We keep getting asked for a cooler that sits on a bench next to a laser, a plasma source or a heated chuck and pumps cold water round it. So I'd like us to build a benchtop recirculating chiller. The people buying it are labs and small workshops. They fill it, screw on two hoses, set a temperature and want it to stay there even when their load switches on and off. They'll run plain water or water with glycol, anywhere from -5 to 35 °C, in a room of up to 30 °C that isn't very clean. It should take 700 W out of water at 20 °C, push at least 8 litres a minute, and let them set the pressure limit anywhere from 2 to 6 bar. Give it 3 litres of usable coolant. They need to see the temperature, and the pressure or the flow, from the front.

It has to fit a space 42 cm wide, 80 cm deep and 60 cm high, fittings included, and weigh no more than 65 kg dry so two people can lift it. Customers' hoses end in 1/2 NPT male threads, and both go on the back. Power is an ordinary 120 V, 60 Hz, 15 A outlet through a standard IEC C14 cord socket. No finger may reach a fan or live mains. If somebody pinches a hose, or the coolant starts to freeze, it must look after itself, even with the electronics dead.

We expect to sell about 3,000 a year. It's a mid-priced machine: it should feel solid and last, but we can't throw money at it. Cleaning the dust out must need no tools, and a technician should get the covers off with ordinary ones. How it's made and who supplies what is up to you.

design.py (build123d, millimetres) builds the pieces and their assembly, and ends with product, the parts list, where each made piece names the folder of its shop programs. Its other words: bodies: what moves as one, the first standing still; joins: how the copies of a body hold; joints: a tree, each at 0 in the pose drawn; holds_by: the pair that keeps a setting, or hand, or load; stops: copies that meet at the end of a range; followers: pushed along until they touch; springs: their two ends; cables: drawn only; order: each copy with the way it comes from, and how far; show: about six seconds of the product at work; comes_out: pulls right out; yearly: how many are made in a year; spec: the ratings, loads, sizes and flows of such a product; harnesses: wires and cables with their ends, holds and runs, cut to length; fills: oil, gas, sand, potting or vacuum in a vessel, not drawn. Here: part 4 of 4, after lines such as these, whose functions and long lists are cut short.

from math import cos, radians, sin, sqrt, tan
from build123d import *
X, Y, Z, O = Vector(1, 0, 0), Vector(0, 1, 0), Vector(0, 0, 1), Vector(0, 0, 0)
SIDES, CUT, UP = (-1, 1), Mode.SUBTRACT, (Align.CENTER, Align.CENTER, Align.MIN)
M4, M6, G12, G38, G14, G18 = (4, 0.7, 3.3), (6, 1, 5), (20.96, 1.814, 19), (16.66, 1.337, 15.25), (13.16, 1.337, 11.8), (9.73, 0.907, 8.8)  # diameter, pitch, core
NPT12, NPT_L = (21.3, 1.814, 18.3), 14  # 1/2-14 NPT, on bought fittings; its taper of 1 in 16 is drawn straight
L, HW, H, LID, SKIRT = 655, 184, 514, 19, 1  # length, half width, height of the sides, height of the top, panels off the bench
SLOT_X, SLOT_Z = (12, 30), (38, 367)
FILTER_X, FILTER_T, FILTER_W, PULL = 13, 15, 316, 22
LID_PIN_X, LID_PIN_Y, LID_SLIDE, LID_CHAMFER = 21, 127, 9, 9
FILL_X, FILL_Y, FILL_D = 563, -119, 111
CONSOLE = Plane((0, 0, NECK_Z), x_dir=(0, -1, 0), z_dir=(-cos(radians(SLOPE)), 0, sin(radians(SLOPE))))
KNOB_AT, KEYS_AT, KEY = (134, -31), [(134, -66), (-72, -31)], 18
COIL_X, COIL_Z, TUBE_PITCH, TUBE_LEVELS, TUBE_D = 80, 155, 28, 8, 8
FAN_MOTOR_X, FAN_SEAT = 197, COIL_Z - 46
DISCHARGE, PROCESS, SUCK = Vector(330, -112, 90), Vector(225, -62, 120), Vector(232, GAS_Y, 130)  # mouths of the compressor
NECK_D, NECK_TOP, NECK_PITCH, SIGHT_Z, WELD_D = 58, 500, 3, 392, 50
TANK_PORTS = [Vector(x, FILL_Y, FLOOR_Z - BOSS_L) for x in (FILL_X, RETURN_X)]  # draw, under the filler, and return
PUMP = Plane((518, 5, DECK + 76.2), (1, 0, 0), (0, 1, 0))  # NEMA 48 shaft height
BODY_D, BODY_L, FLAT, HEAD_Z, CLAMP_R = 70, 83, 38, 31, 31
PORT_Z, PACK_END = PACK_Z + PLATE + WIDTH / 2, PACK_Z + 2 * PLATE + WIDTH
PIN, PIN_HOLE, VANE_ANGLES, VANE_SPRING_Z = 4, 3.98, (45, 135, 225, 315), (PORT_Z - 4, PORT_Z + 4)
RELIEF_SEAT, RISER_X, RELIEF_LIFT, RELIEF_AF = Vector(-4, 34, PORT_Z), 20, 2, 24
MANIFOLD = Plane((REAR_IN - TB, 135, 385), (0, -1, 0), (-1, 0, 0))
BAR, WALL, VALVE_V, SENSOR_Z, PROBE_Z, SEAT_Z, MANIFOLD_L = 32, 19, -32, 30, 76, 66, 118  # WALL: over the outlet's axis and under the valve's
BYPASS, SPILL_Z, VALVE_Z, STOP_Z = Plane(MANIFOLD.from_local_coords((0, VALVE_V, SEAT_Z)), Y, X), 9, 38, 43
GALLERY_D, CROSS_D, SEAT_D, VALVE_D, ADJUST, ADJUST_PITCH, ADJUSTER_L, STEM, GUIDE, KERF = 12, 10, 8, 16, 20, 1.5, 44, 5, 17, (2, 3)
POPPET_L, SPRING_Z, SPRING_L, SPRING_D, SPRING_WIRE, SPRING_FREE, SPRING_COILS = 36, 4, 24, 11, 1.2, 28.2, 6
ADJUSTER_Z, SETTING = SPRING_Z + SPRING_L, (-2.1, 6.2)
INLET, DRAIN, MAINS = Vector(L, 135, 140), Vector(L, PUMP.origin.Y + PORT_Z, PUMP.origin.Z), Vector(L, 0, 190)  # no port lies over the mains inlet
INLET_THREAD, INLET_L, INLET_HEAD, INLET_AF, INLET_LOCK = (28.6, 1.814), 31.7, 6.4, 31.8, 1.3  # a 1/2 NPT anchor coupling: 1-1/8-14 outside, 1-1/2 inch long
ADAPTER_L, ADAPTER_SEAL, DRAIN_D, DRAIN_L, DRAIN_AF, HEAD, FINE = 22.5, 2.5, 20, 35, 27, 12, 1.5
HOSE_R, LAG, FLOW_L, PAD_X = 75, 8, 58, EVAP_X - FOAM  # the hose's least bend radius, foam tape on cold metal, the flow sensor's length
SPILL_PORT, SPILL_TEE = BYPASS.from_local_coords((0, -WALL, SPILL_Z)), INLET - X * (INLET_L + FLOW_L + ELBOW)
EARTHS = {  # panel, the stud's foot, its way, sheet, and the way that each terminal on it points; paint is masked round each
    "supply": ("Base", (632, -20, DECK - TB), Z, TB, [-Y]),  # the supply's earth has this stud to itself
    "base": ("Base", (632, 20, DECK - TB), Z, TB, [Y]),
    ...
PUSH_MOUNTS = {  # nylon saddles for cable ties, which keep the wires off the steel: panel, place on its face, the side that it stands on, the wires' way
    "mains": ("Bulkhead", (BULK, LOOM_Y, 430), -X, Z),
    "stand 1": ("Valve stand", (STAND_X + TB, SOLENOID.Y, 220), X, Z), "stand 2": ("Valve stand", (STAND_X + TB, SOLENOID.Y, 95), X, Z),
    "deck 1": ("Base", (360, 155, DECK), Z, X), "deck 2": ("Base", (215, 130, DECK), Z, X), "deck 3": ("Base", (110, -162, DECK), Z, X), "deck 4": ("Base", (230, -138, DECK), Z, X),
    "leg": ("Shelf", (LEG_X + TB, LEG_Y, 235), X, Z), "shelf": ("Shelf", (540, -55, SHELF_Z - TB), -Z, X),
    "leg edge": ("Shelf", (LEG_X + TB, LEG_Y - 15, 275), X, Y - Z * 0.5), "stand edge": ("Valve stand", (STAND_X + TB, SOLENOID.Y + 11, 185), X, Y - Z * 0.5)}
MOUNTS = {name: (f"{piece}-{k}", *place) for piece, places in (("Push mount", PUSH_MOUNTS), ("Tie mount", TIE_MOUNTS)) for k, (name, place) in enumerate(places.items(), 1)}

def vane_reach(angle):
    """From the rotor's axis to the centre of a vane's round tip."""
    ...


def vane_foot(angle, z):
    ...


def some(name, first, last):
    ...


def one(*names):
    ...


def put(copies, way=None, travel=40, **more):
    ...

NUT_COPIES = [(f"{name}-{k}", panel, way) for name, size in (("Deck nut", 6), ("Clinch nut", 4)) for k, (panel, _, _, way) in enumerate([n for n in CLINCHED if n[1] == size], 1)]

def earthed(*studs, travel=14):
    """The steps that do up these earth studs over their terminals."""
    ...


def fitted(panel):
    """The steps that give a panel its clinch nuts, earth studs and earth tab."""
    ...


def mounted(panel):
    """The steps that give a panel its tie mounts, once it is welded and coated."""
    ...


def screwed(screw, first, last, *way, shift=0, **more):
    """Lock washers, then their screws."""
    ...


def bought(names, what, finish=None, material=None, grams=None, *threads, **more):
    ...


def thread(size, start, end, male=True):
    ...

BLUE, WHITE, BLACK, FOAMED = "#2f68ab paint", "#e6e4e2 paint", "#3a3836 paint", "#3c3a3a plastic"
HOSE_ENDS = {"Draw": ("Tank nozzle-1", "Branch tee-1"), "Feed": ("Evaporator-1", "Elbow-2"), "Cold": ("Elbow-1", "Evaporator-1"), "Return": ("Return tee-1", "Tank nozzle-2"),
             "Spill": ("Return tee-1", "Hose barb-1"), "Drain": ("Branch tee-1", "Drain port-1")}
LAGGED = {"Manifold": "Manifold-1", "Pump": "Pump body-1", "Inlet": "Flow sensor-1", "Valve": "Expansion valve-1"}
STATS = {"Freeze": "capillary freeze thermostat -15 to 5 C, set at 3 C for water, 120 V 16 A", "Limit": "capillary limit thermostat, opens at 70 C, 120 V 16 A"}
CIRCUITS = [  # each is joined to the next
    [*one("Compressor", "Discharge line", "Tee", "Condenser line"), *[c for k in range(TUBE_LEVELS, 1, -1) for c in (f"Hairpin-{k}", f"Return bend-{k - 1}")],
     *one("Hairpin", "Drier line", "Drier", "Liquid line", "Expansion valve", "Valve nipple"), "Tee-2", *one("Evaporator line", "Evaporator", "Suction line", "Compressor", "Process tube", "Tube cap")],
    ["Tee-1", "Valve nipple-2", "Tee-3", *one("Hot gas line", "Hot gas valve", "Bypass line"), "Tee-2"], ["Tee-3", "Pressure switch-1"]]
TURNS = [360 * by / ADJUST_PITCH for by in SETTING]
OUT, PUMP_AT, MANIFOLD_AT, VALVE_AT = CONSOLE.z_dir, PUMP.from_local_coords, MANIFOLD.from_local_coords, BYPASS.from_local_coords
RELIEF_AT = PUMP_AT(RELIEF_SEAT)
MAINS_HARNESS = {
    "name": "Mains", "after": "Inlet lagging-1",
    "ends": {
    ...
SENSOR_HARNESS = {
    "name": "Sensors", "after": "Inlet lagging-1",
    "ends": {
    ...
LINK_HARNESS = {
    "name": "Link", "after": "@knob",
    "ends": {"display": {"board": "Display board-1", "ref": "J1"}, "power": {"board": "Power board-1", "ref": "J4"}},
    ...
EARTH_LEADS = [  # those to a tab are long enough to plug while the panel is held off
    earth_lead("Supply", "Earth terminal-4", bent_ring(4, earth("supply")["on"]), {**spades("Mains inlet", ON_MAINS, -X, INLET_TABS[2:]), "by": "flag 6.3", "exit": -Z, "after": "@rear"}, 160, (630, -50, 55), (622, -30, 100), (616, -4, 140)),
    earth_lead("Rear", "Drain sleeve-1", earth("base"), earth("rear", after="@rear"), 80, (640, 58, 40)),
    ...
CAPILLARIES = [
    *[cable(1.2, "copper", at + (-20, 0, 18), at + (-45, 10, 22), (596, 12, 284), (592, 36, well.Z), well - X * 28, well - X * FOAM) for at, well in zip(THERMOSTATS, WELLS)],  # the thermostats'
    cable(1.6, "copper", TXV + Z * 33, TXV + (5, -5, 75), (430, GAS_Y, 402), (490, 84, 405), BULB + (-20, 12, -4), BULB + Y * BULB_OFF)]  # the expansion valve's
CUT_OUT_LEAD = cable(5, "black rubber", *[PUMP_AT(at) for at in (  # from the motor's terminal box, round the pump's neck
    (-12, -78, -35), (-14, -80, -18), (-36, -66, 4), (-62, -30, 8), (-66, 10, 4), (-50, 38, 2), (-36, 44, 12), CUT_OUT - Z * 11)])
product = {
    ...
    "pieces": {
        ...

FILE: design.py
        **bought("Inlet port", "anchor coupling 1/2 NPT female", "brass", "brass", 115, thread(INLET_THREAD, 0, -INLET_L), thread(NPT12, INLET_HEAD, INLET_HEAD - NPT_L, False), thread(NPT12, -INLET_L, NPT_L - INLET_L, False)),
        **bought("Inlet nut", "bulkhead lock nut 1-1/8-14", "brass", "brass", 16, thread(INLET_THREAD, 0, 8, False)), **bought("Inlet washer", "toothed lock washer 1-1/8 inch", "stainless steel", "stainless steel 304", 3),
        **bought("Outlet adapter", "adapter G1/2 male to 1/2 NPT female", "brass", "brass", 80, thread(G12, 0, ADAPTER_SEAL - 14), thread(NPT12, ADAPTER_L, ADAPTER_L - NPT_L, False)),
        **bought("Drain nut", "bulkhead lock nut M20 x 1.5", "brass", "brass", 21, thread((DRAIN_D, FINE), 0, 8, False)),
        **bought("Temperature probe", "NTC 10k temperature probe in a G1/4 gland", "brass", "brass", 70, thread(G14, 0, -9)),
        **bought("Pressure sensor", "pressure sensor 10 bar 5 V, G1/4, Superseal socket", "black plastic", "brass", 45, thread(G14, 0, -9)),
        **bought("Flow sensor", "turbine flow sensor 1 to 15 L/min 5 V, 1/2 NPT", "black plastic", "brass", 150, thread(NPT12, 0, -10), thread(NPT12, FLOW_L - NPT_L, FLOW_L, False)),
        **bought(", ".join(n + " hose" for n in HOSE_ENDS), "reinforced EPDM hose 12.7 x 19, 17 bar, bend radius 75, cut to length", "black rubber", "rubber EPDM", flexible=True),
        **bought(", ".join(n + " sleeve" for n in (*HOSE_ENDS, "Suction", "Line")), "slit foam pipe insulation, cut to length", FOAMED, "foam", flexible=True),
        **bought(", ".join(n + " lagging" for n in LAGGED), "self-adhesive foam insulation tape 4 x 50, wound twice", FOAMED, "foam", flexible=True),
        **bought("Hose clamp", "ear clamp 21 mm", "stainless steel", "stainless steel 304", 4, flexible=True),
        **bought("Bulb strap", "copper bulb strap 12 x 0.5", "copper", "copper", 3, flexible=True),
        **bought("Knob spring", "barbed knob spring clip for a 6 mm D shaft", "steel", "spring steel", 0.5, flexible=True),
        **{k: v for name, size, grams in (("Bonded seal", "G1/4", 2), ("Cap seal", "G3/8", 3), ("Outlet seal", "G1/2", 5))
           for k, v in bought(name, f"bonded seal {size}, stainless with an EPDM lip", "stainless steel", "stainless steel 316", grams).items()},
        **bought("Toothed washer", "serrated washer DIN 6798 A 4.3", "zinc steel", "spring steel", 0.2),
        **bought("Wire clip", "self-adhesive twist-lock wire clip", "white plastic", "PA6", 1), **bought("Tank tie", "cable tie with screw mount", "white plastic", "PA6", 1),
        **bought("Cable tie", "cable tie 4.6 x 200", "white plastic", "PA6", 1, flexible=True), **bought("Tie mount", "self-adhesive cable tie mount 12.7 x 12.7", "white plastic", "PA6", 0.3),
        **bought("Push mount", "push-in cable tie mount for a 4.8 hole, sheet to 1.6", "white plastic", "PA6", 0.4), **bought("Edge strip", "self-adhesive edge guard, cut to length", "black plastic", "PVC", 8),
        **bought("Strainer", "stainless suction strainer 42 x 40, 125 um mesh, with lifting stem", "stainless steel", "stainless steel 304", 40),
        **bought("Air filter", "washable aluminium mesh air filter 316 x 326 x 15 with pull tabs", "#55575a paint", "aluminium", 220),
        **bought("Mains inlet, Breaker rocker", "IEC C14 inlet 120 V with two-pole rocker circuit breaker 15 A", "black plastic", "PA6", 30),
        **bought("Encoder, Encoder shaft", "rotary encoder EC11 with detents and push switch", "steel", "zinc", 4),
        **bought("Power switch, Power key", "key switch 12 x 12 with cap 18 x 18, blue", "#5c8fb4 plastic", "ABS", 2),
        **bought("Select switch, Select key", "key switch 12 x 12 with cap 18 x 18, grey", "#d3dfde plastic", "ABS", 2),
        **bought("Earth terminal", "insulated ring terminal M4", "#2050c0 plastic", "copper", 1), **bought("Earth tab", "quick-connect stud tab 6.3 x 0.8, M4, bent 45 degrees, tinned", "tin", "brass", 1),
        **bought("Lid pin", "shoulder screw DIN 923 M4, shoulder 5.5 x 2", "stainless steel", "stainless steel 304", 2, thread(M4, 0, -5)),
        **bought("Liner pin", "ISO2338 4x36", material="stainless steel 304"), **bought("Stop screw", "ISO4762 M6x14"),
        **{k: v for name, size in (("Standoff", "STANDOFF M3x12"), ("Short standoff", "STANDOFF M3x8"), ("Board screw", "ISO7045 M3x6"), ("Rear screw, Valve screw, Tie screw", "ISO7045 M4x8"), ("Frame screw", "ISO4017 M4x10"),
                                   ("Deck bolt", "ISO4017 M6x12"), ("Compressor bolt", "ISO4017 M6x35"), ("Washer", "ISO7089 M6"), ("Lock washer", "DIN137 M6"), ("Small lock washer, Earth washer", "DIN137 M4"),
                                   ("Evaporator nut", "ISO7040 M6"), ("Fan nut", "ISO10511 M4"), ("Earth nut", "ISO4032 M4"), ("Deck nut", "CLINCH M6"), ("Clinch nut", "CLINCH M4"),
                                   ("Earth stud", "STUD M4x12"), ("Rivet", "RIVET 3x4.2"), ("Set screw", "ISO4026 M5x8"), ("Cover screw", "ISO4762 M4x16")) for k, v in bought(name, size).items()},
    },
    "bodies": {
        "frame": ["Base-1"], "knob": one("Knob", "Knob spring", "Encoder shaft"), "power key": one("Power key"), "select key": one("Select key"), "rocker": one("Breaker rocker"),
        "fan": one("Fan shaft", "Fan blade", "Fan hub", "Set screw") + some("Rivet", 1, 3), "rotor": one("Motor shaft", "Rotor", "Bearing inner ring", "Seal head") + some("Vane spring", 1, 2),
        **{f"vane {k}": [f"Vane-{k}"] for k in range(1, 5)}, "poppet": ["Poppet-1"], "relief poppet": ["Poppet-2"], "adjuster": one("Adjuster", "Adjuster O-ring"), "cap": one("Cap"), "filter": one("Air filter"),
    },
    "joins": [
        *[[c, "Front panel-1", "weld"] for c in one("Console", "Console floor")], *[[c, "Bulkhead-1", "weld"] for c in some("Filter rail", 1, 2) + some("Filter baffle", 1, 2)],
        [*one("Lid catch", "Top"), "weld"], [*one("Manifold channel", "Rear panel"), "weld"],  # the console has TIG seams, the rest spot welds
        *[[c, "Reservoir-1", "weld"] for c in one("Spill cup", "Tie boss") + some("Tank boss", 1, 2)],  # spin-welded
        *[[c, on, "tie"] for c in some("Tank strap", 1, 2) for on in one("Reservoir", "Shelf")], [*one("Strainer", "Tank boss"), "rests"],
        *[[f"{n} lagging-1", c, "glue"] for n, c in LAGGED.items()], *[[f"{n} bulb-1", "Evaporator-1", "glue"] for n in STATS],  # the bulbs are set in heat-conducting cement
        *[[c, "Console-1", "press"] for c in some("Standoff", 1, 8)], *[[c, "Access panel-1", "press"] for c in some("Short standoff", 1, 6)],
        *[[f"Earth stud-{k}", on + "-1", "press"] for k, (on, *_) in enumerate(EARTHS.values(), 1)], *[[c, on if "-" in on else on + "-1", "press"] for c, on, _ in NUT_COPIES],
        *[[c, "Overlay-1", "glue"] for c in one("Console", "Small window", "Large window")],
        *[[c, "Display board-1", "solder"] for c in one("Encoder", "Power switch", "Select switch")], [*one("Knob spring", "Knob"), "press"], [*one("Knob spring", "Encoder shaft"), "clamp"],
        *[[c, "Fin pack-1", "press"] for c in some("Hairpin", 1, TUBE_LEVELS)],  # they slide in and are then expanded into the collars
        *[[a, b, "solder"] for chain in CIRCUITS for a, b in zip(chain, chain[1:])],  # torch-brazed under nitrogen
        *[[c, "Compressor-1", "snap"] for c in some("Compressor mount", 1, 4)],
        *[[*one(a, b), "glue"] for a, b in (("Evaporator wrap", "Evaporator"), ("Evaporator pad", "Evaporator"), ("Suction sleeve", "Suction line"), ("Line sleeve", "Evaporator line"), ("Tank mat", "Shelf"),
                                            ("Tank wrap", "Tank mat"), ("Tank front pad", "Tank wrap"), ("Tank rear pad", "Tank wrap"), ("Condenser sensor", "Liquid line"), ("Edge strip", "Console floor"))],
        *[[c, "Bulkhead-1", "glue"] for c in some("Wire clip", 1, 2)], *[[c, on + "-1", "snap" if name in PUSH_MOUNTS else "glue"] for name, (c, on, *_) in MOUNTS.items()],
        *[[c, "Suction sleeve-1", "tie"] for c in some("Cable tie", 1, 2)], *[["Bulb strap-1", c, "tie"] for c in one("Suction line", "Valve bulb")],  # a screw draws the strap tight
        *[[c, "Pump body-1", "press"] for c in one("Seal seat", "Liner pin")], *[[c, "Rotor-1", "press"] for c in one("Bearing inner ring", "Seal head")],
        *[[h, c, "clamp"] for h in some("Clamp half", 1, 2) for c in one("Pump body", "Pump motor")],
        *[[f"{n} hose-1", c, "press"] for n, ends in HOSE_ENDS.items() for c in ends],
        *[[f"Hose clamp-{k + 1}", f"{list(HOSE_ENDS)[k // 2]} hose-1", "crimp"] for k in range(12)],
        *[[f"{n} sleeve-1", f"{n} hose-1", "glue"] for n in HOSE_ENDS],
    ],
    "joints": [
        {"name": "knob", "type": "hinge", "on": "frame", "moves": "knob", "at": CONSOLE.from_local_coords(KNOB_AT), "axis": -OUT, "holds_by": one("Encoder", "Encoder shaft")},  # it also pushes in 0.5 to select
        *[{"name": n, "type": "slide", "on": "frame", "moves": n, "at": CONSOLE.from_local_coords(at), "axis": -OUT, "range": [0, 0.5]} for n, at in zip(("power key", "select key"), KEYS_AT)],
        {"name": "breaker", "type": "hinge", "on": "frame", "moves": "rocker", "at": MAINS + Z * 12, "axis": Y, "range": [0, 20], "holds_by": one("Mains inlet", "Breaker rocker")},
        {"name": "fan", "type": "hinge", "on": "frame", "moves": "fan", "at": (FAN_MOTOR_X, 0, COIL_Z), "axis": X},
        {"name": "pump", "type": "hinge", "on": "frame", "moves": "rotor", "at": PUMP_AT((0, 0, PORT_Z)), "axis": Y},
        *[{"name": f"vane {k}", "type": "slide", "on": "rotor", "moves": f"vane {k}", "at": PUMP_AT((0, 0, PORT_Z)), "axis": PUMP.x_dir.rotate(Axis.Y, a),
           "range": [vane_reach(270) - vane_reach(a), vane_reach(90) - vane_reach(a)]} for k, a in enumerate(VANE_ANGLES, 1)],
        {"name": "bypass", "type": "slide", "on": "frame", "moves": "poppet", "at": BYPASS.origin, "axis": X, "range": [0, 9]},
        {"name": "relief", "type": "slide", "on": "frame", "moves": "relief poppet", "at": RELIEF_AT, "axis": X, "range": [0, RELIEF_LIFT]},
        {"name": "adjust", "type": "screw", "on": "frame", "moves": "adjuster", "at": VALVE_AT((0, 0, SEAT_Z)), "axis": -X, "pitch": ADJUST_PITCH, "range": TURNS,
         "holds_by": one("Adjuster O-ring", "Manifold")},
        {"name": "cap", "type": "screw", "on": "frame", "moves": "cap", "at": (FILL_X, FILL_Y, NECK_TOP), "axis": Z, "pitch": NECK_PITCH, "range": [0, 1800], "comes_out": True},
        {"name": "filter", "type": "slide", "on": "frame", "moves": "filter", "at": (FILTER_X, 0, SLOT_Z[0]), "axis": -Y, "range": [0, HW + FILTER_W / 2 + PULL + 8], "comes_out": True},
    ],
    "stops": [{"joint": "bypass", "at": 0, "between": one("Poppet", "Manifold")}, {"joint": "bypass", "at": 9, "between": one("Poppet", "Adjuster")},
              {"joint": "relief", "at": 0, "between": ["Poppet-2", "Pump body-1"]}, {"joint": "relief", "at": RELIEF_LIFT, "between": ["Poppet-2", "Relief cap-1"]},
              *[{"joint": "adjust", "at": at, "between": one("Adjuster", "Stop screw")} for at in TURNS],
              {"joint": "power key", "at": 0.5, "between": one("Power key", "Power switch")}, {"joint": "select key", "at": 0.5, "between": one("Select key", "Select switch")}],
    "followers": [{"joint": f"vane {k}", "between": [f"Vane-{k}", "Liner-1"], "toward": 1} for k in range(1, 5)],
    "springs": [{"copy": "Valve spring-1", "from": ["poppet", VALVE_AT((0, 0, SPRING_Z))], "to": ["adjuster", VALVE_AT((0, 0, ADJUSTER_Z))]},
                {"copy": "Relief spring-1", "from": ["relief poppet", RELIEF_AT + X * SPRING_Z], "to": ["frame", RELIEF_AT + X * (SPRING_Z + SPRING_L)]},
                *[{"copy": f"Vane spring-{k}", "from": [f"vane {k}", PUMP_AT(vane_foot(a, z))], "to": [f"vane {k + 2}", PUMP_AT(vane_foot(a + 180, z))]} for k, a, z in zip((1, 2), VANE_ANGLES, VANE_SPRING_Z)]],
    "cables": [*CAPILLARIES, CUT_OUT_LEAD],
    "harnesses": [MAINS_HARNESS, SENSOR_HARNESS, LINK_HARNESS, *EARTH_LEADS],
    "order": [
        {"group": "base", "steps": [put("Base"), *fitted("Base"), *mounted("Base")]}, put("@base"),
        {"group": "bulkhead", "steps": [put("Bulkhead"), put(some("Filter baffle", 1, 2), -X), put(some("Filter rail", 1, 2), -X), *fitted("Bulkhead"), *mounted("Bulkhead"), put(some("Wire clip", 1, 2), X)]},
        put("@bulkhead", Z), *screwed("Deck bolt", 1, 3, Z, 15),
        *[{"group": c, "steps": [put([c]), *fitted(c)]} for c in some("Coil plate", 1, 2)],
        {"group": "condenser", "steps": [put("Fin pack"), put("@Coil plate-1", Y), put("@Coil plate-2", -Y), put(some("Hairpin", 1, TUBE_LEVELS), Y, 280), put(some("Return bend", 1, TUBE_LEVELS - 1), -Y),
                                         put("Shroud", X, 130), *screwed("Frame screw", 11, 12, -Y, 15), *screwed("Frame screw", 13, 14, Y, 15)]},
        put("@condenser", X, 60), *[step for k, s in zip((5, 7), SIDES) for step in screwed("Frame screw", k, k + 1, path=[X * 11, Y * s * 50])],
        {"group": "fan wheel", "steps": [put("Fan blade"), put("Fan hub", X), put(some("Rivet", 1, 3), X, 10)]},
        {"group": "fan", "steps": [put(one("Fan motor", "Fan shaft")), put("Fan stand", -Z), put(some("Fan nut", 1, 4), -Z, 12), put("@fan wheel", -X, 50), put("Set screw", Y, 120)]},
        put("@fan", X, 60), *screwed("Deck bolt", 4, 5, Z, 15),
        {"group": "compressor", "steps": [put("Compressor"), put(some("Compressor mount", 1, 4), -Z, 15)]},
        put("@compressor", Z), *[put([f"{n}-{first + k}", f"{n}-{first + k + 2}"], path=[Z * 37, Y * s * 70]) for n, first in (("Washer", 1), ("Lock washer", 12), ("Compressor bolt", 1)) for k, s in enumerate(SIDES)],
        {"group": "discharge", "steps": [put("Discharge line"), put("Tee", Z), put("Condenser line", Z)]},
        put("@discharge", -Y), put("Drier line", -Y), put("Drier", X, 10), put(["Valve nipple-2"], X, 10), put(["Tee-3"], X, 10), put("Pressure switch", Z),
        put("Hot gas line", X, 10), put("Liquid line", X, 10), put("Expansion valve", Z), put("Valve nipple", X), put(["Tee-2"], X), put("Evaporator line", X),
        put("Hot gas valve", Z), put("Bypass line", Z), put("Suction line", -X, 10), put("Evaporator", X), put("Process tube", -X, 10), put("Tube cap", Z),
        put("Valve stand", X), *screwed("Deck bolt", 11, 11, Z, 15), *screwed("Valve screw", 1, 2, X, 12, shift=28), *mounted("Valve stand"), put("Valve bulb", Y, 10), put("Bulb strap", in_place="tied"),
        put("Evaporator pad", in_place="opened"), put("Evaporator wrap", X, 50), put(one("Suction sleeve", "Line sleeve"), in_place="opened"), put(one("Valve lagging", "Condenser sensor"), in_place="wound"),
        {"group": "rotor", "steps": [put("Rotor"), *[put([f"Vane spring-{k}"], PUMP.x_dir.rotate(Axis.Y, a)) for k, a in zip((1, 2), VANE_ANGLES)],
                                     *[put([f"Vane-{k}"], PUMP.x_dir.rotate(Axis.Y, a), 15) for k, a in enumerate(VANE_ANGLES, 1)],  # fingers hold the vanes in while the liner is slid on
                                     put("Liner", Y, 50), put("End plate", -Y, 60), put("Seal head", -Y, 50)]},
        {"group": "cover", "steps": [put("Pump cover"), put("Cover O-ring", -Y, 10), put("Thrust O-ring", -Y, 10)]},
        {"group": "pump head", "steps": [put("Pump body"), put(some("Pipe plug", 1, 2), -Z), put("Pump thermostat", -Y), put(["Poppet-2"], X, 60), put("Relief spring", X, 60), put("Cap seal", X), put("Relief cap", X),
                                         put("Seal seat", Y, 80), put("Liner pin", Y, 60), put("@rotor", Y, 100),
                                         put(one("Bearing outer ring", "Bearing inner ring"), -Y),  # pressed to the shaft's shoulder, with the rotor's far end on the anvil
                                         put("Port plate", Y), put("@cover", Y), *screwed("Cover screw", 1, 4, Y, shift=24), put("Branch tee", X), put(["Elbow-2"], -X)]},
        {"group": "pump", "steps": [put(one("Pump motor", "Motor shaft")), put("@pump head", Y),
                                    *[put([f"{n}-{first + k}"], X * s, 70) for n, first in (("Clamp half", 1), ("Small lock washer", 19), ("Frame screw", 19)) for k, s in enumerate((1, -1))]]},
        put("@pump", path=[Z * 12, X * 220]), *[put(some(n, first + k, first + k + 1), path=[Z * 13, X * s * 30]) for n, first in (("Washer", 5), ("Lock washer", 7), ("Deck bolt", 7)) for k, s in zip((0, 2), SIDES)],
        {"group": "shelf", "steps": [put("Shelf"), *fitted("Shelf"), *mounted("Shelf")]},
        put("@shelf", Z), *screwed("Deck bolt", 6, 6, Z, 15), put("Tank mat", Z),
        {"group": "tank", "steps": [put("Reservoir"), put(some("Tank boss", 1, 2), -Z), put("Tie boss", Y), put("Spill cup", Z), put(some("Tank nozzle", 1, 2), -Z)]},
        put("@tank", Z, 60), put(some("Tank strap", 1, 2), in_place="tied"), put("Tank wrap", in_place="opened"), put("Tank front pad", -X, 20), put("Tank rear pad", X), put("Tank tie", Y, 8), put("Tie screw", Y, 10),
        {"group": "adjuster", "steps": [put("Adjuster"), put("Adjuster O-ring", -X, 10)]},
        {"group": "manifold", "steps": [put("Manifold"), put("Poppet", X, 70), put("Valve spring", X, 70), put("@adjuster", X, 50), put(["Lock washer-16"], -Z), put("Stop screw", -Z),
                                        put("Elbow", -X), put("Hose barb", -Z), put(some("Bonded seal", 1, 2), Z), put(one("Temperature probe", "Pressure sensor"), Z)]},
        {"group": "rear", "steps": [put("Rear panel"), put("Manifold channel", -X), *fitted("Rear panel"), put(one("Inlet port", "Drain port"), X), put("Inlet washer", -X), put(one("Inlet nut", "Drain nut"), -X), put(["Bonded seal-3"], X), put("Drain plug", X),
                                    put("Flow sensor", -X), put("Return tee", -X), put("@manifold", -X), *screwed("Frame screw", 21, 24, X), put("Outlet seal", X), put("Outlet adapter", X),
                                    put(one("Freeze thermostat", "Limit thermostat"), -X), put(some("Thermostat nut", 1, 2), X), put(one("Mains inlet", "Breaker rocker"), X), put(some("Rear screw", 6, 7), X)]},
        put("Drain hose", X), put("Drain sleeve", X, 70), put(["Earth terminal-4"], Z, 14), *earthed("supply", "base"), put("@rear", X, 200), put(some("Rear screw", 1, 5) + some("Evaporator nut", 1, 2), X), *earthed("rear", "rim", travel=55), put(one("Freeze bulb", "Limit bulb"), -X, 32),
        put([f"{n} hose-1" for n in HOSE_ENDS if n != "Drain"], in_place="threaded"), put(some("Hose clamp", 1, 12), in_place="opened"),  # ear clamps are slid onto each hose beforehand
        put([f"{n} sleeve-1" for n in HOSE_ENDS if n != "Drain"], in_place="opened"), put(one("Manifold lagging", "Pump lagging", "Inlet lagging"), in_place="wound"),
        put(some("Cable tie", 1, 2), in_place="tied"), *earthed("stand", "pump", "motors", "bulkhead", "console"),  # the harnesses are laid while front, sides and top are off
        {"group": "display", "steps": [put("Display board"), put(one("Encoder", "Encoder shaft"), OUT), put(one("Power switch", "Power key"), OUT), put(one("Select switch", "Select key"), OUT)]},
        {"group": "floor", "steps": [put("Console floor"), *fitted("Console floor")]}, {"group": "knob", "steps": [put("Knob"), put("Knob spring", -OUT, 20)]},
        {"group": "front", "steps": [put("Front panel"), *fitted("Front panel"), put("@floor", Z, 160), put("Console", -X), *mounted("Console floor"), put("Edge strip", X, 10),
                                     put(some("Standoff", 1, 8), OUT), put("Overlay", OUT), put(one("Small window", "Large window"), -OUT, 10),
                                     put("@display", -OUT, 30), put(some("Board screw", 1, 8), -OUT, 10), put("@knob", OUT)]},
        put("@front", -X, 60), *screwed("Frame screw", 1, 4, X, 12), put(some("Lid pin", 1, 2), Z),
        {"group": "access", "steps": [put("Access panel"), put(some("Short standoff", 1, 6), X), *fitted("Access panel"), put("Power board", -X), put(some("Board screw", 9, 14), -X)]},
        put("@access", X), *[step for k in (1, 2) for step in (put([f"Toothed washer-{k}"], X, 12), put([f"Earth terminal-{k}"], X, 12), *screwed("Frame screw", k + 8, k + 8, X, 12))],
        put(["Earth terminal-3"], X, 12), *earthed("access"),
        {"group": "right", "steps": [put("Right panel"), *fitted("Right panel")]}, put("@right", path=[Z * 9, -Y * 40]),
        {"group": "left", "steps": [put("Left panel"), *fitted("Left panel")]}, put("@left", path=[Z * 9, Y * 40]),
        *screwed("Frame screw", 15, 16, X, 12), *screwed("Frame screw", 17, 18, X, 60),
        {"group": "top", "steps": [put("Top"), put("Lid catch", -Z), *fitted("Top")]}, put("@top", path=[X * LID_SLIDE, Z * 50]), put(some("Rear screw", 8, 9), X), put("Strainer", Z, 210), put("Cap", Z, 70), put("Air filter", -Y, 380),
    ],
    "show": [{"move": {"filter": 180}, "seconds": 0.8}, {"move": {"filter": 0}, "seconds": 0.8}, {"move": {"power key": 0.5}, "seconds": 0.3}, {"light": True, "move": {"power key": 0}, "seconds": 0.3},
             {"move": {"knob": 270, "fan": 720, "pump": 720}, "seconds": 2, "steady": True}, {"move": {"fan": 1440, "pump": 1440, "bypass": 2}, "seconds": 2, "steady": True}],
    "fills": [{"in": "Reservoir-1", "of": "water", "litres": 4.1}],
    "spec": {
        "size": [711, 2 * HW, H + LID], "grams": 55500, "volts": 120, "watts": 1250, "rpm": 1725, "bar": 6.9, "range_c": [-10, 40], "meets": ["water", "ethylene glycol"],
        "mates": [["Outlet adapter-1", "1/2 NPT", MANIFOLD.origin + X * ADAPTER_L, X], ["Inlet port-1", "1/2 NPT", INLET + X * INLET_HEAD, X]],
        "wetted": one("Reservoir", "Spill cup", "Cap", "Strainer", "Vane spring", "Liner pin", "Pump body", "Pump cover", "Liner", "End plate", "Port plate", "Rotor", "Vane", "Relief cap", "Relief spring",
                      "Tank boss", "Tank nozzle", "Evaporator", "Manifold", "Poppet", "Valve spring", "Adjuster", "Outlet adapter", "Inlet port", "Drain port"),
        "flows": [
            {"of": "water", "bar": 0.1, "in": TANK_PORTS[0], "out": PUMP_AT((FLAT - 12, 0, PORT_Z)), "bore": 8},
            {"of": "water", "bar": 6.9, "in": PUMP_AT((12 - FLAT, 0, PORT_Z)), "out": MANIFOLD_AT((0, 0, 5)), "bore": 8},
            {"of": "water", "bar": 1, "in": INLET + X * 5, "out": TANK_PORTS[1], "bore": 8},
            {"of": "water", "bar": 6.9, "in": VALVE_AT((0, 0, -5)), "out": SPILL_PORT, "open": {"bypass": 9}, "shut": {"bypass": 0}, "bore": 3},
            {"of": "water", "bar": 8.8, "in": RELIEF_AT - X * 8, "out": PUMP_AT((RISER_X, RELIEF_SEAT.Y - 10, PORT_Z)), "open": {"relief": RELIEF_LIFT}},
            {"of": "R-134a", "bar": 17, "in": DISCHARGE - Y * 5, "out": SUCK - X * 5, "bore": 4}],  # 17 bar as far as the two bought valves, which are drawn as open bores
        "loads": [{"in": "Pump body-1", "bar": 8.8}, {"in": "Manifold-1", "bar": 6.9}, {"in": "Hairpin-1", "bar": 20}, {"joint": "pump", "newton_metres": 1.4},
                  *[{"on": c, "newtons": 150, "way": -Z, "at": at} for c, at in (("Outlet adapter-1", MANIFOLD.origin + X * ADAPTER_L), ("Inlet port-1", INLET + X * INLET_HEAD))]],  # a hand on the spanner
    },
}
